Riders of large V-twin motorcycles need a replacement when the alternator stator burns out. The stator is the fixed half of the alternator. It sits inside the primary drive case, with the engine's magnet rotor turning round it, and feeds a regulator outside the case through a sealed opening. A mechanic must be able to fit it with no change to the engine.

It runs from 1,000 to 6,000 rpm in oil mist at up to 100 °C. The shunt regulator shorts any surplus, so full current flows for hours. A tug on the leads must not reach the winding, and oil must not leak out.

The engine fixes these interfaces:
- a 70.4 mm centring boss and a flat seat of 90 mm diameter
- four No. 10-24 screws, equally spaced on an 80 mm circle
- a rotor with twelve alternating magnet poles, giving each stator pole about 12.5 µWb per mm of its height when cold
- an oblong opening, 20.2 x 14.2 mm, for a plug up to 30 mm long, with an end step and a clamp
- two split, sprung 4 mm regulator pins, 9 mm apart and reaching 10 mm into their contacts, for single-phase current

We expect to sell 20,000 a year at a middle price, so cost matters, but early failure costs more. We have press, moulding, winding and machining shops, and regular suppliers of castings, cable, seals, headed and sintered parts, springs and fasteners.

| Target | Limit |
|---|---|
| Charging current at 14 V DC, 4,000 rpm | at least 20 A |
| Open-circuit voltage, cold rotor | 16 to 26 V AC per 1,000 rpm |
| Diameter over poles | 134.4 ±0.15 mm, nothing beyond |
| Thickness under the screws | 11 to 14 mm |
| Height over winding | 32 mm |
| Mass | 0.85 kg |
| Insulation to engine | 10 MΩ at 500 V |

# The design

## What the rotor and regulator demand

Twelve magnet poles give six cycles a turn, or 100 Hz at 1,000 rpm. A two-pin regulator wants one phase, so every wound tooth must work in step.

Voltage and winding reactance both rise with speed, so the current levels off. The shunt regulator keeps it there whether or not the battery needs it. The winding must therefore carry its highest current continuously, in 100 °C oil.

The drag is small. It is highest near 1,500 rpm, where about 18 A at 14 V plus 90 W of loss, the regulator's included, is 340 W. Divided by 157 rad/s, that is 2.17 Nm, or 54 N at the screw circle. Four screws carry it by friction, provided they clamp steel and not plastic: even 1 kN each, at a friction of 0.1, holds 400 N.

## Twelve teeth, 13.5 mm of steel, eighteen turns

Pole height sets the flux. At 13.5 mm each pole receives 0.169 mWb. With 12 x 18 turns in series, 4.44 x 100 x 216 x 0.169 mWb gives 16.2 V at 1,000 rpm. A neck 8.5 mm wide then works at about 1.5 T.

The turns are boxed in from both sides. On 13.5 mm of steel, fewer than 18 a tooth falls below 16 V. More turns raise the voltage but lower the current, because reactance grows with their square. I estimate 0.572 Ω per 1,000 rpm for 18 turns, so the current levels off near 16.2 / 0.572 = 28.3 A rms.

| Choice | Taken | Alternative | Why it loses |
|---|---|---|---|
| Wound teeth | all twelve, 18 turns | every second tooth, 36 turns | 72 wires need eight layers; the winding grows to about 36 mm high, over the 32 mm limit |
| Stack | 13.5 mm | 13 mm | 15.6 V, below the limit |
| Turns | 18 | 20 | only 18.5 A DC at 4,000 rpm with a hot rotor; even 19 turns give 19.4 A |
| Conductor | two 1.35 mm wires in hand | one 1.35 mm wire | about 0.2 kg lighter, but 20 A/mm² and twice the copper loss |
| Insulation | moulded over the core | two push-on shells | overlapping 0.8 mm skirts push the coils into the 6 mm lead sleeves; butted shells leave a seam to the steel |
| Lead support | separate clip, fitted after winding | posts moulded on the insulator | a 5.2 mm post behind a 9.7 mm slot mouth leaves the needle 2.3 mm each side, less than two wires side by side |

The conductor is the hard choice. One wire would meet the mass target. Two give 2.86 mm² and 9.9 A/mm², and hold the hot copper loss to about 28.3² x 0.130 Ω = 104 W. Burning out is the failure that brings the customer to us, so I spend the mass on copper. A single 1.9 mm wire of the same area would stretch its enamel more at the tooth corners.

## Bare steel where it seats, plastic where it is wound

The 70.5 mm bore slips over the boss with 0.1 mm of play. The insulator leaves the ring bare out to 90.6 mm, so the 90 mm seat meets only steel, which also carries heat into the crankcase. The 5.5 mm holes clear the 4.8 mm screws. The pole faces are bare too, and the plastic stops 0.8 mm behind them.

Round the necks the skin is at least 0.8 mm thick after draft. It is 1.4 mm above and below each neck, which allows a 1.5 mm corner radius for the wire without thinning the wall over the steel corner. The slots stay about 9.7 mm open for the winding needle.

## Two splices in a crowded slot

The winding starts and ends at the two slots beside the last tooth. Each end is crimped to a 3 mm² lead above the coils, covered with a 6 mm sleeve and folded down into its slot. The coils clear the sleeve by about 0.3 mm a side before it is squeezed.

A forked clip then comes up from below, the side away from the crankcase seat. Its saddles squeeze each sleeve into a gap of about 5.2 mm against the insulator's rim, so that a tug on the lead should stop there. Its fingers stand in the slots outside the sleeves, 3.6 mm behind the pole faces. Two pegs locate the clip and a grooved pin holds it to the ring.

## One rubber piece that seals and connects

The plug body is 20 x 14 mm, 0.1 mm clear of the opening on each side. Only its two ribs, 0.5 mm high, are squeezed, by 0.4 mm. Squeezing the whole body would make it much harder to push in. Its 26 mm length is within the 30 mm allowed. The brief doesn't size the step and clamp or place the opening, so these and the 60 mm leads must be checked on an engine.

Rubber bonded to the jackets and brass closes the path inside the plug. Solid brass between barrel and socket stops oil that creeps along the strands. The sockets sit 1 mm below the face, which gives 1 + 4.4 + 1 = 6.4 mm of surface between them. Their bores are 10 mm deep, just the pins' reach, and must be deepened so that a long pin can't bottom.

## Materials and how each piece is made

20,000 stators take 540,000 laminations a year, which pays for a progressive die. The same volume carries the moulds and heading tools.

| Piece | Material | Process | What it asks of the shape |
|---|---|---|---|
| Core | electrical steel M400-50A, 0.5 mm | stamped, interlocked in the die | one outline; narrowest web 2 mm |
| Insulator | PPS-GF40 | injection moulded over the core | 0.6° draft, no undercuts, steel shut-offs |
| Coils | enamelled copper | needle wound, varnished | open slots, rounded necks |
| Splices | copper, tinned | cut from tube, hot crimped | plain ferrule |
| Lead clip | PPS-GF40 | injection moulded | fingers, saddles and pegs along the pull |
| Contact sockets | brass C260, tinned | cold headed | blind holes from each end |
| Plug | HNBR rubber | transfer moulded over leads and sockets | parting through both leads |

PPS suits a winding that I expect near 155 °C in oil. HNBR suits sockets that I expect near 130 °C. Both temperatures are estimates.

Bought parts are the leads with oil-proof XLPE jackets, the silicone sleeves with glass braid, and the 4 x 12 mm grooved pin to ISO 8746.

## Order of assembly

1. Stamp and stack the core, then mould the insulator over it.
2. Wind all twelve teeth with uncut wires, neighbours in opposite senses. Strip both ends.
3. Separately, crimp the sockets to the leads and mould the plug over them.
4. Thread sleeves and ferrules on the leads, and crimp the splices above the coils.
5. Slide the sleeves over the splices and tuck them into the slots.
6. Push the clip up and drive its pin.
7. Mask, varnish and bake, then test resistance, insulation, surge and output.

## Check against the brief

| Target | Verdict |
|---|---|
| 20 A DC at 4,000 rpm | To be tested with the rotor hot. With 17 V taken by the battery, bridge and winding resistance, √(64.8² − 17²) / 2.29 Ω x 0.9 gives about 24.6 A cold; with 16% less flux, 64.8 V becomes 54.4 V and √(54.4² − 17²) / 2.29 Ω x 0.9 = 20.3 A. The margin is thin: a reactance 2% above my estimate would already bring it below 20 A |
| 16 to 26 V per 1,000 rpm | To be tested. 16.2 V calculated with a cold rotor, only about 1% above the limit. If a weak rotor brings it lower, the stack must grow towards 14 mm, which gives 16.8 V |
| 134.4 mm over poles, nothing beyond | Met nominally: 134.4 mm, which the die must hold within ±0.15 mm; the next part out is the insulator, at 132.8 mm |
| 11 to 14 mm under the screws | Met nominally: 13.5 mm, but sheets 0.02 mm over size would take it past 14 mm, so the stack height must be gauged |
| 32 mm over winding | Met: 26.9 mm |
| 0.85 kg | Missed: steel and copper alone come to about 0.91 kg, the price of the second wire. Less copper would run hotter, so a question to you: may the whole stator weigh nearly 1 kg? |
| 10 MΩ at 500 V | To be tested, with at least 0.8 mm of plastic under the coils |
| Oil seal and lead tug | To be tested |
| Middle price | Not costed; to be worked out before release |

Weak spots remain. The leads carry 28.3 A in 3 mm², or 9.4 A/mm², which is about 10% more than the 25.7 A that I would allow such a lead. Their jackets are good for 150 °C, but start beside a winding that I expect near 155 °C. The leads therefore need a larger section and a jacket rated above that, with splices, sleeves, clip, contact sockets and plug to suit. The winding is also worked hard at 9.9 A/mm², and its enamel still needs a temperature class to be named. If the rotor's magnets are ferrite, they lose about 16% of their flux at 100 °C, and voltage and charging current fall with it. A rotor stronger than the brief's would overload the winding and leads. A long heat run under the real rotor has to settle these points.

Please don't release the design until the winding and stack have passed the output test and heat run. Your answer on the weight is needed before then too.

design.py (build123d, millimetres) builds the pieces and their assembly, and ends with product, the parts list, where each made piece names the folder of its shop programs. Its other words: joins: how the copies of a body hold; after: joints that move first; order: each copy with the way it comes from, and how far; set: formed after fitting; along: threaded on before the wire is fixed; part_of: the larger machine; in_place: wound, tied or threaded where it sits; yearly: how many are made in a year; spec: the ratings, loads, sizes and flows of such a product; tools: tool points with their payload; harnesses: wires and cables with their ends, holds and runs, cut to length.

FILE: design.py
"""Motorcycle alternator stator: single phase, 12 poles, 20 A, with two leads and a moulded crankcase plug."""
from math import radians, tan

from build123d import *


VOLTS, HZ = 16.2, 100  # open circuit at 1,000 rpm, if the engine's rotor puts 1.5 T into the necks
AMPS = 20  # the rating: direct current into the battery at 4,000 rpm with a hot rotor, behind the regulator's bridge
AMPS_RMS = 28.3  # winding and leads level off near this, charging or shunted: the reactance is about 0.57 ohm for each 1,000 rpm
SIDES = (-1, 1)

# Core: z = 0 is the middle of the stack, and the first tooth points along +x
POLES = 12
POLE_PITCH = 360 / POLES
SLOT_ANGLES = [side * POLE_PITCH / 2 for side in SIDES]  # the slots that carry the leads
SHEET, SHEETS = 0.5, 27
STACK = SHEET * SHEETS
POLE_R = 134.4 / 2  # runs inside the engine's magnet rotor
BORE_R = 70.5 / 2
BOSS_D = 70.4  # the crankcase boss that the bore slips over
RING_R, NECK_W = 46, 8.5  # the ring has a flat at each tooth
SHOE_W, SHOE_BACK, PUNCH_R = 22.6, 64.8, 0.4
SEAM_W, SEAM_DEPTH = 0.04, 0.005  # the rolled edge that the die leaves on each sheet, on the pole faces and in the bore only
INTERLOCK_R, INTERLOCK_L, INTERLOCK_W = 61, 4, 1  # in each neck, a tab of every sheet is pressed into the next
HOLE_CIRCLE_R = 40
SCREW_HOLE, SCREW_HOLE_ANGLE = 5.5, 45  # clearance for four No. 10-24 UNC screws
TOOL_HOLE, TOOL_HOLE_ANGLE = 5, 75
PEG_HOLE = 3.5

# Insulator, in the core's frame
WALL, SIDE_WALL, DRAFT = 0.8, 0.95, 0.6
PARTING, SKIN_TOP = -STACK / 2, STACK / 2 + WALL
RIM_R, FRAME_BACK = RING_R + SIDE_WALL, SHOE_BACK - SIDE_WALL  # a coil lies between them
CLAMP_R, FRAME_R = 45.3, 66.4  # the steel is bare inside the one, for a crankcase seat of 90, and outside the other
CROWN_W, CROWN_H, BEVEL = 9.6, 1.2, 4.6
NECK_WALL, NECK_CORNER = 1.4, 1.5  # under the coil

# Coils, in the core's frame
WIRE, WIRE_OVER_ENAMEL, WIRE_PITCH = 1.35, 1.42, 1.5
LAYERS = (5, 5, 4, 4)  # turns on each tooth, neighbours in opposite senses and all in series
TURNS, IN_HAND = sum(LAYERS), 2  # 0.085 ohm cold in all, and 9.9 A/mm2
EYE_W, EYE_H, LAP_R = NECK_W + 2 * SIDE_WALL, STACK + 2 * NECK_WALL, 2.4
OUTER_TURNS = [(47.7, 0.8), (47.7, 2.1), (48.7, 3), (50, 3.8), (51.4, 4.5), (52.9, 4.6), (54.4, 4.6), (55.9, 4.6),
               (57.4, 4.6), (58.9, 4.6), (60.4, 4.6), (61.9, 4.6), (62.8, 3.4), (63.1, 2.1), (63.1, 0.8)]
CROSSOVER_R, CROSSOVER_Z, CROSSOVER_ANGLE = 50.4, -6.8, 15
TAIL_X, TAIL_Y, TAIL_TOP, TAIL_SWEEP = 48.4, 9.5, 9.65, 5
TAIL_Z, TAIL_BEND = -5.3, 1.6

# Leads, splices and sleeves
LEAD_R, LEAD_D, LEAD_STUB, LEAD_LENGTH = 51.2, 3.85, 2, 60
SPLICE_L, SPLICE_Z, SPLICE_WALL, JACKET_Z = 5, -2.5, 0.45, 3.5
BUNDLE_W, BUNDLE_T = 2.7, 2.5  # inside a crimped splice, nine tenths copper
SLEEVE_D, SLEEVE_BORE, SLEEVE_L, SLEEVE_Z = 6, 4, 16, -3.5  # its lower end

# Lead clip, in the core's frame
POST_R, POST_W, POST_T, POST_CORNER, POST_TOP = 61.4, 5.2, 4.4, 1, 10.2
DIMPLE_D, DIMPLE_H = 2.8, 0.3
ARM_TOP, ARM_T, HEEL_R = -8, 3.6, 3  # the arm's inner end
BRIDGE_W, BRIDGE_T, PEG_D, PEG_L, PIN_HOLE = 8, 3, 3.3, 3, 4.4
WEB_T, WEB_TOP, SADDLE_W, PINCH, LEAD_IN = 2, 8, 4.4, 0.55, 0.7
PIN_D, PIN_L, PIN_TIP, PIN_HEAD_D, PIN_HEAD_H = 4, 12, 0.5, 7, 2.4  # ISO 8746

# Plug: z = 0 is the face that the leads enter
PLUG_W, PLUG_T, PLUG_L = 20, 14, 26
OPENING_W, OPENING_T = 20.2, 14.2  # the crankcase opening squeezes only the ribs; its step stops the nose, its clamp the shoulder
TAB_W, TAB_T, TAB_WAIST, TAB_L = 19.6, 9.4, 8.4, 11
SHOULDER_Z, SHOULDER_R, NOSE_R = 3, 6.5, 1
RIB_ZS, RIB_H, RIB_R = (16, 22.5), 0.5, 0.6
LEAD_PITCH = 5.8
SOCKET_PITCH, SOCKET_Z, MOUTH_D = 9, 8, 4.6

# Contact socket: z = 0 is the end of its barrel
SOCKET_BORE, SOCKET_DEPTH = 4, 10  # for the regulator's split, sprung 4 mm bullet pin
SOCKET_D, SOCKET_L = 5.4, 17
BARREL_AF, BARREL_L, BARREL_DEPTH, STRANDS_D = 3.5, 5.5, 5, 2.1  # as crimped
COLLAR_D, COLLAR_L = 6.2, 1.2

MID = EYE_H / 2 + max(rise for _, rise in OUTER_TURNS) + WIRE_OVER_ENAMEL / 2
STATOR = Location((0, 0, MID), (0, 0, -90))
PLUG = Location((2, -23, 59.5), (-61, 6, 31))
LEAD_AT = Vector(LEAD_R, 0).rotate(Axis.Z, POLE_PITCH / 2)  # beside the tooth whose wires it takes
SLOTS = [STATOR * Rot(Z=angle) * Pos(LEAD_AT) for angle in (-POLE_PITCH, 0)]
LEAD_WAYS = ([[-9, -47, 35], [-6, -43, 44], [-3, -35, 52]], [[9.5, -47, 36], [5, -43, 44.5], [2.5, -36, 51.5]])


def make_core(seams=True):
    with BuildPart() as core:
        with BuildSketch() as lamination:
            RegularPolygon(RING_R, POLES, major_radius=False, rotation=POLE_PITCH / 2)
            with PolarLocations(SHOE_BACK, POLES):
                Rectangle(SHOE_BACK - BORE_R, NECK_W, align=(Align.MAX, Align.CENTER))
                Rectangle(NECK_W, SHOE_W, align=(Align.MIN, Align.CENTER))
            Circle(POLE_R, mode=Mode.INTERSECT)
            fillet(lamination.vertices().filter_by(lambda corner: abs(corner.Y) > PUNCH_R), PUNCH_R)
            with Locations(Rot(Z=POLE_PITCH / 2)):
                Circle(BORE_R, mode=Mode.SUBTRACT)
        extrude(amount=STACK / 2, both=True)
        with PolarLocations(HOLE_CIRCLE_R, 4, SCREW_HOLE_ANGLE):
            Hole(SCREW_HOLE / 2)
        with PolarLocations(HOLE_CIRCLE_R, 2, TOOL_HOLE_ANGLE):
            Hole(TOOL_HOLE / 2)
        with Locations([Rot(Z=angle) * Pos(HOLE_CIRCLE_R, 0) for angle in SLOT_ANGLES]):
            Hole(PEG_HOLE / 2)
        with Locations((HOLE_CIRCLE_R, 0)):
            Hole(PIN_D / 2)
        with BuildSketch(Plane.XY.offset(STACK / 2)), PolarLocations(INTERLOCK_R, POLES):
            Rectangle(INTERLOCK_L, INTERLOCK_W)
        extrude(amount=-SHEET, mode=Mode.SUBTRACT)
        if seams:
            with BuildSketch(Plane.XZ.rotated((0, 0, POLE_PITCH / 2))):
                with Locations((BORE_R, 0), (POLE_R, 0)), GridLocations(0, SHEET, 1, SHEETS - 1):
                    Polygon((SEAM_DEPTH, 0), (0, SEAM_W / 2), (-SEAM_DEPTH, 0), (0, -SEAM_W / 2), align=None)
            revolve(axis=Axis.Z, mode=Mode.SUBTRACT)
    return core.part


def drafted(outline, top=SKIN_TOP, bottom=-SKIN_TOP, parting=PARTING):
    """An outline on a mould's parting plane, drawn up and down with draft."""
    plane = Plane.XY.offset(parting)
    with BuildPart() as both:
        for height in filter(None, (top - parting, bottom - parting)):
            with BuildPart() as half:
                extrude(plane * outline, height)
                draft(half.faces().sort_by(Axis.Z)[1:-1], plane, DRAFT if height > 0 else -DRAFT)
    return both.part


def drafted_side(widest, top=SKIN_TOP):
    """A side of the insulator's skin in section: bottom, parting line, top."""
    return [(widest - tan(radians(DRAFT)) * abs(z - PARTING), z) for z in (-top, PARTING, top)]


def insulated_neck():
    """The section that a coil is wound on, rounded so that the wire bends gently."""
    bottom, _, top = drafted_side(EYE_W / 2, EYE_H / 2)
    with BuildSketch() as section:
        Polygon(bottom, top, *[(-y, z) for y, z in (top, bottom)], align=None)
        fillet(section.vertices(), NECK_CORNER)
    return section.sketch


def tooth_cover():
    """The skin round a neck, the frame behind and round its shoe, and a crown at each end of the coil."""
    with BuildSketch() as frame:
        with Locations((FRAME_BACK, 0)):
            Rectangle(NECK_W, SHOE_W + 2 * SIDE_WALL, align=(Align.MIN, Align.CENTER))
        Circle(POLE_R, mode=Mode.INTERSECT)
        fillet(frame.vertices().group_by(Axis.X)[0], WALL)
    with BuildPart() as cover:
        with BuildSketch(Plane.YZ.offset(RIM_R - BEVEL), Plane.YZ.offset(FRAME_BACK)):
            with BuildLine():
                for side in SIDES:
                    SagittaArc((-CROWN_W / 2, side * SKIN_TOP), (CROWN_W / 2, side * SKIN_TOP), side * CROWN_H)
                    Line((side * CROWN_W / 2, -SKIN_TOP), (side * CROWN_W / 2, SKIN_TOP))
            make_face()
        extrude(amount=BEVEL)
        with BuildSketch(Plane.YZ.offset(RIM_R - WALL / 2)):
            add(insulated_neck())
        extrude(amount=FRAME_BACK - RIM_R + WALL)
        add(drafted(frame.sketch))
    return cover.part


def make_insulator():
    with BuildSketch() as rim:
        RegularPolygon(RIM_R, POLES, major_radius=False, rotation=POLE_PITCH / 2)
    cover = tooth_cover()
    with BuildPart() as insulator:
        add(drafted(rim.sketch))
        with PolarLocations(0, POLES):
            add(cover)
        with BuildSketch(Plane.XZ):  # bares the clamping ring and the pole faces, and bevels the ends of the crowns
            Polygon(*drafted_side(FRAME_R), (FRAME_R - BEVEL, STACK), (CLAMP_R + BEVEL, STACK), (CLAMP_R, SKIN_TOP),
                    (CLAMP_R, -SKIN_TOP), (CLAMP_R + BEVEL, -STACK), (FRAME_R - BEVEL, -STACK), align=None)
        revolve(axis=Axis.Z, mode=Mode.INTERSECT)
        add(make_core(seams=False), mode=Mode.SUBTRACT)
    return insulator.part


def wound_turns():
    """The room that one tooth's turns fill, with the outer turns standing out of it."""
    turns = [(along, EYE_W / 2 + rise) for along, rise in OUTER_TURNS]
    with BuildSketch(Plane.YZ) as lap:
        RectangleRounded(EYE_W, EYE_H, LAP_R)
    with BuildPart() as room:
        with BuildSketch():
            Polygon((turns[0][0], NECK_W / 2), (turns[-1][0], NECK_W / 2), *reversed(turns), align=None)
            with Locations(turns):
                Circle(WIRE_OVER_ENAMEL / 2)
        sweep(path=lap.sketch.wire())
        with BuildSketch(Plane.YZ):
            add(insulated_neck())
        extrude(amount=POLE_R, mode=Mode.SUBTRACT)
    return room.part


def tail():
    """An end of the winding. It stands 12 above the coils to be spliced, and folds into this hairpin as the splice is tucked into the slot."""
    with BuildPart() as wires:
        for side in SIDES:
            x = TAIL_X + side * WIRE_PITCH / 2
            corner = (LEAD_AT.X + side * (BUNDLE_W - WIRE) / 2, LEAD_AT.Y - side * (BUNDLE_T - WIRE) / 2)
            with BuildLine() as path:
                FilletPolyline((x, 0, TAIL_TOP), (x, TAIL_Y, TAIL_TOP), (x, TAIL_Y, 0), radius=TAIL_SWEEP)
                FilletPolyline((x, TAIL_Y, 0), (x, TAIL_Y, TAIL_Z), (*corner, TAIL_Z), (*corner, SPLICE_Z + SPLICE_L), radius=TAIL_BEND)
            with BuildSketch(Plane.XZ), Locations((x, TAIL_TOP)):
                Circle(WIRE / 2)
            sweep(path=path.wire())
    return wires.part


def make_coil():
    """One tooth's turns, and the crossover by which the same wires run on, uncut, into the next coil."""
    turns = wound_turns()
    with BuildPart() as coil:
        with BuildSketch(Plane.XZ.rotated((0, 0, -(POLE_PITCH + CROSSOVER_ANGLE) / 2))):
            with Locations((CROSSOVER_R, CROSSOVER_Z)), GridLocations(WIRE_PITCH, 0, IN_HAND, 1):
                Circle(WIRE / 2)
        revolve(axis=Axis.Z, revolution_arc=CROSSOVER_ANGLE)
        add(Rot(Z=-POLE_PITCH) * turns, mode=Mode.SUBTRACT)
        add(turns)
    return coil.part


def make_start_coil():
    with BuildPart() as coil:
        add([make_coil(), tail()])
    return coil.part


def make_finish_coil():
    with BuildPart() as coil:
        add([wound_turns(), tail()])
    return coil.part


def make_splice():
    """A ferrule as crimped: the winding's two stripped wires run right through it, with the lead's strands between them."""
    with BuildPart() as splice:
        with BuildSketch():
            RectangleRounded(BUNDLE_W + 2 * SPLICE_WALL, BUNDLE_T + 2 * SPLICE_WALL, WIRE / 2 + SPLICE_WALL)
            RectangleRounded(BUNDLE_W, BUNDLE_T, WIRE / 2, mode=Mode.SUBTRACT)
        extrude(amount=SPLICE_L)
    return splice.part


def make_sleeve():
    with BuildPart() as sleeve:
        with BuildSketch():
            Circle(SLEEVE_D / 2)
            Circle(SLEEVE_BORE / 2, mode=Mode.SUBTRACT)
        extrude(amount=SLEEVE_L)
    return sleeve.part


def lead_post():
    """An arm under a slot, a finger that rises in it, and a web whose saddle pinches the sleeved lead against the insulator's rim."""
    with BuildSketch() as sole, Locations((HOLE_CIRCLE_R, 0)):
        Rectangle(POST_R + POST_T / 2 - HOLE_CIRCLE_R, POST_W, align=(Align.MIN, Align.CENTER))
    with BuildSketch() as section, Locations((POST_R, 0)):
        Rectangle(POST_T, POST_W)
    with BuildSketch() as web, Locations((LEAD_R - PINCH, 0)):
        Rectangle(POST_R - LEAD_R, WEB_T, align=(Align.MIN, Align.CENTER))
        with Locations((SLEEVE_D / 2 - PINCH, 0)):
            Rectangle(WEB_T + PINCH, SADDLE_W, align=(Align.MIN, Align.CENTER))
        Circle(SLEEVE_D / 2, mode=Mode.SUBTRACT)
    with BuildPart() as post:
        with BuildPart() as arm:
            add(drafted(sole.sketch, ARM_TOP, ARM_TOP - ARM_T, ARM_TOP))
            fillet(arm.edges().group_by(Axis.Z)[0].filter_by(Axis.Y), HEEL_R)
            lower = arm.edges() - arm.edges().group_by(Axis.Z)[-1]
            fillet(lower.filter_by(lambda edge: abs(edge.center().Y) > POST_CORNER), POST_CORNER)
        with BuildPart() as finger:
            add(drafted(section.sketch, POST_TOP, ARM_TOP, ARM_TOP))
            fillet(finger.edges().group_by(Axis.Z)[1], POST_CORNER)
            with Locations((POST_R, 0, POST_TOP)):
                Hole(DIMPLE_D / 2, DIMPLE_H)
        add(drafted(web.sketch, WEB_TOP, ARM_TOP, ARM_TOP))
        with Locations((LEAD_R - PINCH, 0, WEB_TOP - LEAD_IN)):
            Cone(SLEEVE_D / 2, SLEEVE_D / 2 + LEAD_IN, 2 * LEAD_IN, rotation=(0, 0, 180), mode=Mode.SUBTRACT)
    return post.part


def make_lead_clip():
    """A fork that is pushed up into the two lead slots after winding and splicing. Its bridge is pegged and pinned under the ring."""
    with BuildSketch() as bridge:
        with BuildLine():
            middle = CenterArc((0, 0), HOLE_CIRCLE_R, SLOT_ANGLES[0], POLE_PITCH)
        SlotArc(middle, BRIDGE_W)
    with BuildSketch() as peg, Locations((HOLE_CIRCLE_R, 0)):
        Circle(PEG_D / 2)
    prong = [lead_post(), drafted(peg.sketch, PEG_L - STACK / 2, -STACK / 2, -STACK / 2)]
    with BuildPart() as clip:
        add(drafted(bridge.sketch, -STACK / 2, -STACK / 2 - BRIDGE_T, ARM_TOP))
        with Locations([Rot(Z=angle) for angle in SLOT_ANGLES]):
            add(prong)
        with Locations((HOLE_CIRCLE_R, 0)):
            Hole(PIN_HOLE / 2)
    return clip.part


def make_grooved_pin():
    """As driven: the ridges beside its grooves are squeezed back to the hole's size."""
    with BuildPart() as pin:
        with BuildSketch(Plane.XZ):
            with BuildLine():
                TangentArc((0, PIN_HEAD_H), (PIN_HEAD_D / 2, 0), tangent=(1, 0))
                Polyline((PIN_HEAD_D / 2, 0), (PIN_D / 2, 0), (PIN_D / 2, -PIN_L), (0, -PIN_L), (0, PIN_HEAD_H))
            make_face()
        revolve(axis=Axis.Z)
        chamfer(pin.edges().sort_by(Axis.Z)[0], PIN_TIP)
    return pin.part


def make_contact_socket():
    """A crimped barrel, a solid collar that keys it in the rubber and stops oil along the strands, and the socket."""
    with BuildPart() as socket:
        with BuildSketch():
            RegularPolygon(BARREL_AF / 2, 6, major_radius=False)
        extrude(amount=BARREL_L)
        for diameter, length in ((COLLAR_D, COLLAR_L), (SOCKET_D, SOCKET_L - BARREL_L)):
            with BuildSketch(Plane.XY.offset(BARREL_L)):
                Circle(diameter / 2)
            extrude(amount=length)
        Hole(STRANDS_D / 2, BARREL_DEPTH)
        with Locations((0, 0, SOCKET_L)):
            CounterSinkHole(SOCKET_BORE / 2, MOUTH_D / 2, SOCKET_DEPTH, 90)
    return socket.part


def buried_lead(side):
    """The room that a lead, spreading to its socket, and the socket take in the plug."""
    with BuildPart() as lead:
        with BuildLine(Plane.XZ):
            first = TangentArc((side * LEAD_PITCH / 2, 0), (side * (LEAD_PITCH + SOCKET_PITCH) / 4, SOCKET_Z / 2), tangent=(0, 1))
            TangentArc(first @ 1, (side * SOCKET_PITCH / 2, SOCKET_Z), tangent=first % 1)
        with BuildSketch(), Locations((side * LEAD_PITCH / 2, 0)):
            Circle(LEAD_D / 2)
        sweep()
        socket = make_contact_socket()
        with Locations((side * SOCKET_PITCH / 2, 0, SOCKET_Z)):
            add(socket)
            Cylinder(STRANDS_D / 2, BARREL_DEPTH, align=(Align.CENTER, Align.CENTER, Align.MIN))
    return lead.part


def plug_body():
    """The plug's outside: a sealing body with two ribs, and a flatter tab behind a round shoulder."""
    with BuildPart() as body:
        with BuildSketch(Plane.XY.offset(SHOULDER_Z)) as section:
            SlotOverall(PLUG_W, PLUG_T)
        extrude(amount=PLUG_L - SHOULDER_Z)
        fillet(body.edges().group_by(Axis.Z)[0], SHOULDER_R)
        fillet(body.edges().group_by(Axis.Z)[-1], NOSE_R)
        with BuildSketch() as tab:
            Rectangle(TAB_W - TAB_T, TAB_WAIST)
            with GridLocations(TAB_W - TAB_T, 0, 2, 1):
                Circle(TAB_T / 2)
            fillet(tab.vertices().filter_by_position(Axis.X, -TAB_T / 2, TAB_T / 2), TAB_T / 2)
        extrude(amount=TAB_L)
        for z in RIB_ZS:
            with BuildSketch(Plane.YZ), Locations((PLUG_T / 2 + RIB_H - RIB_R, z)):
                Circle(RIB_R)
            sweep(path=Pos(Z=z - SHOULDER_Z) * section.sketch.wire())
    return body.part


def make_plug():
    """Solid under both ribs: the rubber lies on the brass sockets, which end just below its face."""
    with BuildPart() as plug:
        add(plug_body())
        for side in SIDES:
            add(buried_lead(side), mode=Mode.SUBTRACT)
            with Locations((side * SOCKET_PITCH / 2, 0, SOCKET_Z + SOCKET_L)):
                Hole(MOUTH_D / 2, SOCKET_DEPTH)
    return plug.part


def at(place, x=0, z=0):
    return [round(v, 2) for v in (place * Pos(x, 0, z)).position]


if __name__ == "__main__":
    coil, splice, sleeve, socket = make_coil(), make_splice(), make_sleeve(), make_contact_socket()
    assembly = Compound(children=[
        STATOR * make_core(),  # Core-1
        STATOR * make_insulator(),  # Insulator-1
        STATOR * Rot(Z=-POLE_PITCH) * make_start_coil(),  # Start coil-1
        *[STATOR * Rot(Z=-k * POLE_PITCH) * coil for k in range(2, POLES)],  # Coil
        STATOR * make_finish_coil(),  # Finish coil-1
        *[slot * Pos(Z=SPLICE_Z) * splice for slot in SLOTS],  # Splice
        *[slot * Pos(Z=SLEEVE_Z) * sleeve for slot in SLOTS],  # Sleeve
        STATOR * make_lead_clip(),  # Lead clip-1
        STATOR * Location((HOLE_CIRCLE_R, 0, -STACK / 2 - BRIDGE_T), (180, 0, 0)) * make_grooved_pin(),  # Grooved pin-1
        *[PLUG * Pos(side * SOCKET_PITCH / 2, 0, SOCKET_Z) * socket for side in SIDES],  # Contact socket
        PLUG * make_plug(),  # Plug-1
    ])

COILS = ["Start coil-1", *[f"Coil-{n}" for n in range(1, POLES - 1)], "Finish coil-1"]
UP, DOWN, PLUG_BACK = [0, 0, 1], [0, 0, -1], [round(-v, 3) for v in PLUG.z_axis.direction]
MAGNET_WIRE = {"material": "copper winding", "finish": "copper"}

product = {
    "name": "Motorcycle alternator stator, 12 poles, 20 A",
    "yearly": 20000,
    "part_of": "motorcycle alternator",
    "pieces": {
        "Core": {"folder": "core", "material": "electrical steel M400-50A", "finish": "steel"},
        "Insulator": {"folder": "insulator", "material": "PPS-GF40", "finish": "black plastic"},  # the winding nears 155 C
        "Start coil": {"folder": "start_coil", **MAGNET_WIRE},
        "Coil": {"folder": "coil", **MAGNET_WIRE},
        "Finish coil": {"folder": "finish_coil", **MAGNET_WIRE},
        "Splice": {"folder": "splice", "material": "copper", "finish": "tin", "set": True},
        "Sleeve": {"bought": f"silicone sleeving with a glass braid cover, class H, bore {SLEEVE_BORE}, cut to {SLEEVE_L}", "grams": 0.3,
                   "material": "silicone", "finish": "black plastic", "inside": "white plastic"},
        "Lead clip": {"folder": "lead_clip", "material": "PPS-GF40", "finish": "black plastic"},
        "Grooved pin": {"bought": f"grooved pin {PIN_D} x {PIN_L}, round head, steel, ISO 8746", "material": "mild steel", "finish": "zinc steel", "grams": 1.6},
        "Contact socket": {"folder": "contact_socket", "material": "brass C260", "finish": "tin", "set": True},
        "Plug": {"folder": "plug", "material": "rubber HNBR", "finish": "black rubber"},  # the sockets reach 130 C
    },
    "joins": [["Insulator-1", "Core-1", "overmould"],
              *[[name, "Insulator-1", "glue"] for name in COILS],  # wound tight between rim and shoe, and varnished
              ["Splice-1", "Start coil-1", "crimp"], ["Splice-2", "Finish coil-1", "crimp"],
              ["Grooved pin-1", "Core-1", "press"],
              ["Plug-1", "Contact socket-1", "overmould"], ["Plug-1", "Contact socket-2", "overmould"]],
    # Both ends of a lead are crimped hot, between electrodes, which welds the strands
    "harnesses": [{"name": f"Lead {n}", "after": f"Contact socket-{n}",
                   "ends": {"splice": {"on": f"Splice-{n}", "by": "weld", "at": at(slot, z=JACKET_Z), "out": UP, "after": "@leads"},
                            "socket": {"on": f"Contact socket-{n}", "by": "weld", "at": at(PLUG, side * SOCKET_PITCH / 2, SOCKET_Z), "out": PLUG_BACK}},
                   "holds": {"pinch": {"by": f"Sleeve-{n}", "at": at(slot, z=STACK / 2), "along": UP}},
                   "runs": [{"via": ["splice", LEAD_STUB, "pinch", LEAD_LENGTH, *way, at(PLUG, side * LEAD_PITCH / 2), "socket"], "dressed": True}],
                   "wires": [[f"AC{n}", "splice.1", "socket.1", "3 mm2 XLPE black", AMPS_RMS]]}  # oil-proof, 150 C
                  for n, side, slot, way in zip((1, 2), SIDES, SLOTS, LEAD_WAYS)],
    "order": [{"put": ["Core-1"]},
              {"put": ["Insulator-1"], "from": UP, "travel": 25},
              *[{"put": [name], "in_place": "wound"} for name in COILS],
              {"group": "leads", "steps": [{"put": ["Contact socket-1", "Contact socket-2"]},
                                           {"put": ["Plug-1"], "from": PLUG_BACK, "travel": PLUG_L},  # moulded round sockets and leads
                                           {"put": ["Sleeve-1", "Sleeve-2"], "from": DOWN, "travel": 20},
                                           {"put": ["Splice-1", "Splice-2"], "from": DOWN, "travel": 10}]},
              {"put": ["@leads"], "from": UP, "travel": 30},  # crimped above the coils; then the sleeves slide down and are tucked in
              {"put": ["Lead clip-1"], "from": DOWN, "travel": 25},  # it pinches both sleeves, and so takes a pull on the leads
              {"put": ["Grooved pin-1"], "from": DOWN, "travel": 20}],
    "spec": {"size": [2 * POLE_R, 2 * POLE_R, None], "grams": 915,
             "volts": VOLTS, "amps": AMPS, "hz": HZ, "ka": AMPS_RMS / 1000, "watts": 280, "watts_lost": 120, "cooling": "oil splash",
             "mates": [["Core-1", "PCD 80"], ["Core-1", f"crankcase boss {BOSS_D}"],
                       ["Plug-1", f"crankcase opening {OPENING_W} x {OPENING_T}, stepped, with clamp"],
                       ["Contact socket-1", "sprung bullet pin 4"], ["Contact socket-2", "sprung bullet pin 4"]],
             "swap": {"pull": DOWN, "grip": "Core-1", "release": "screws", "live": False, "tools": True}},
}
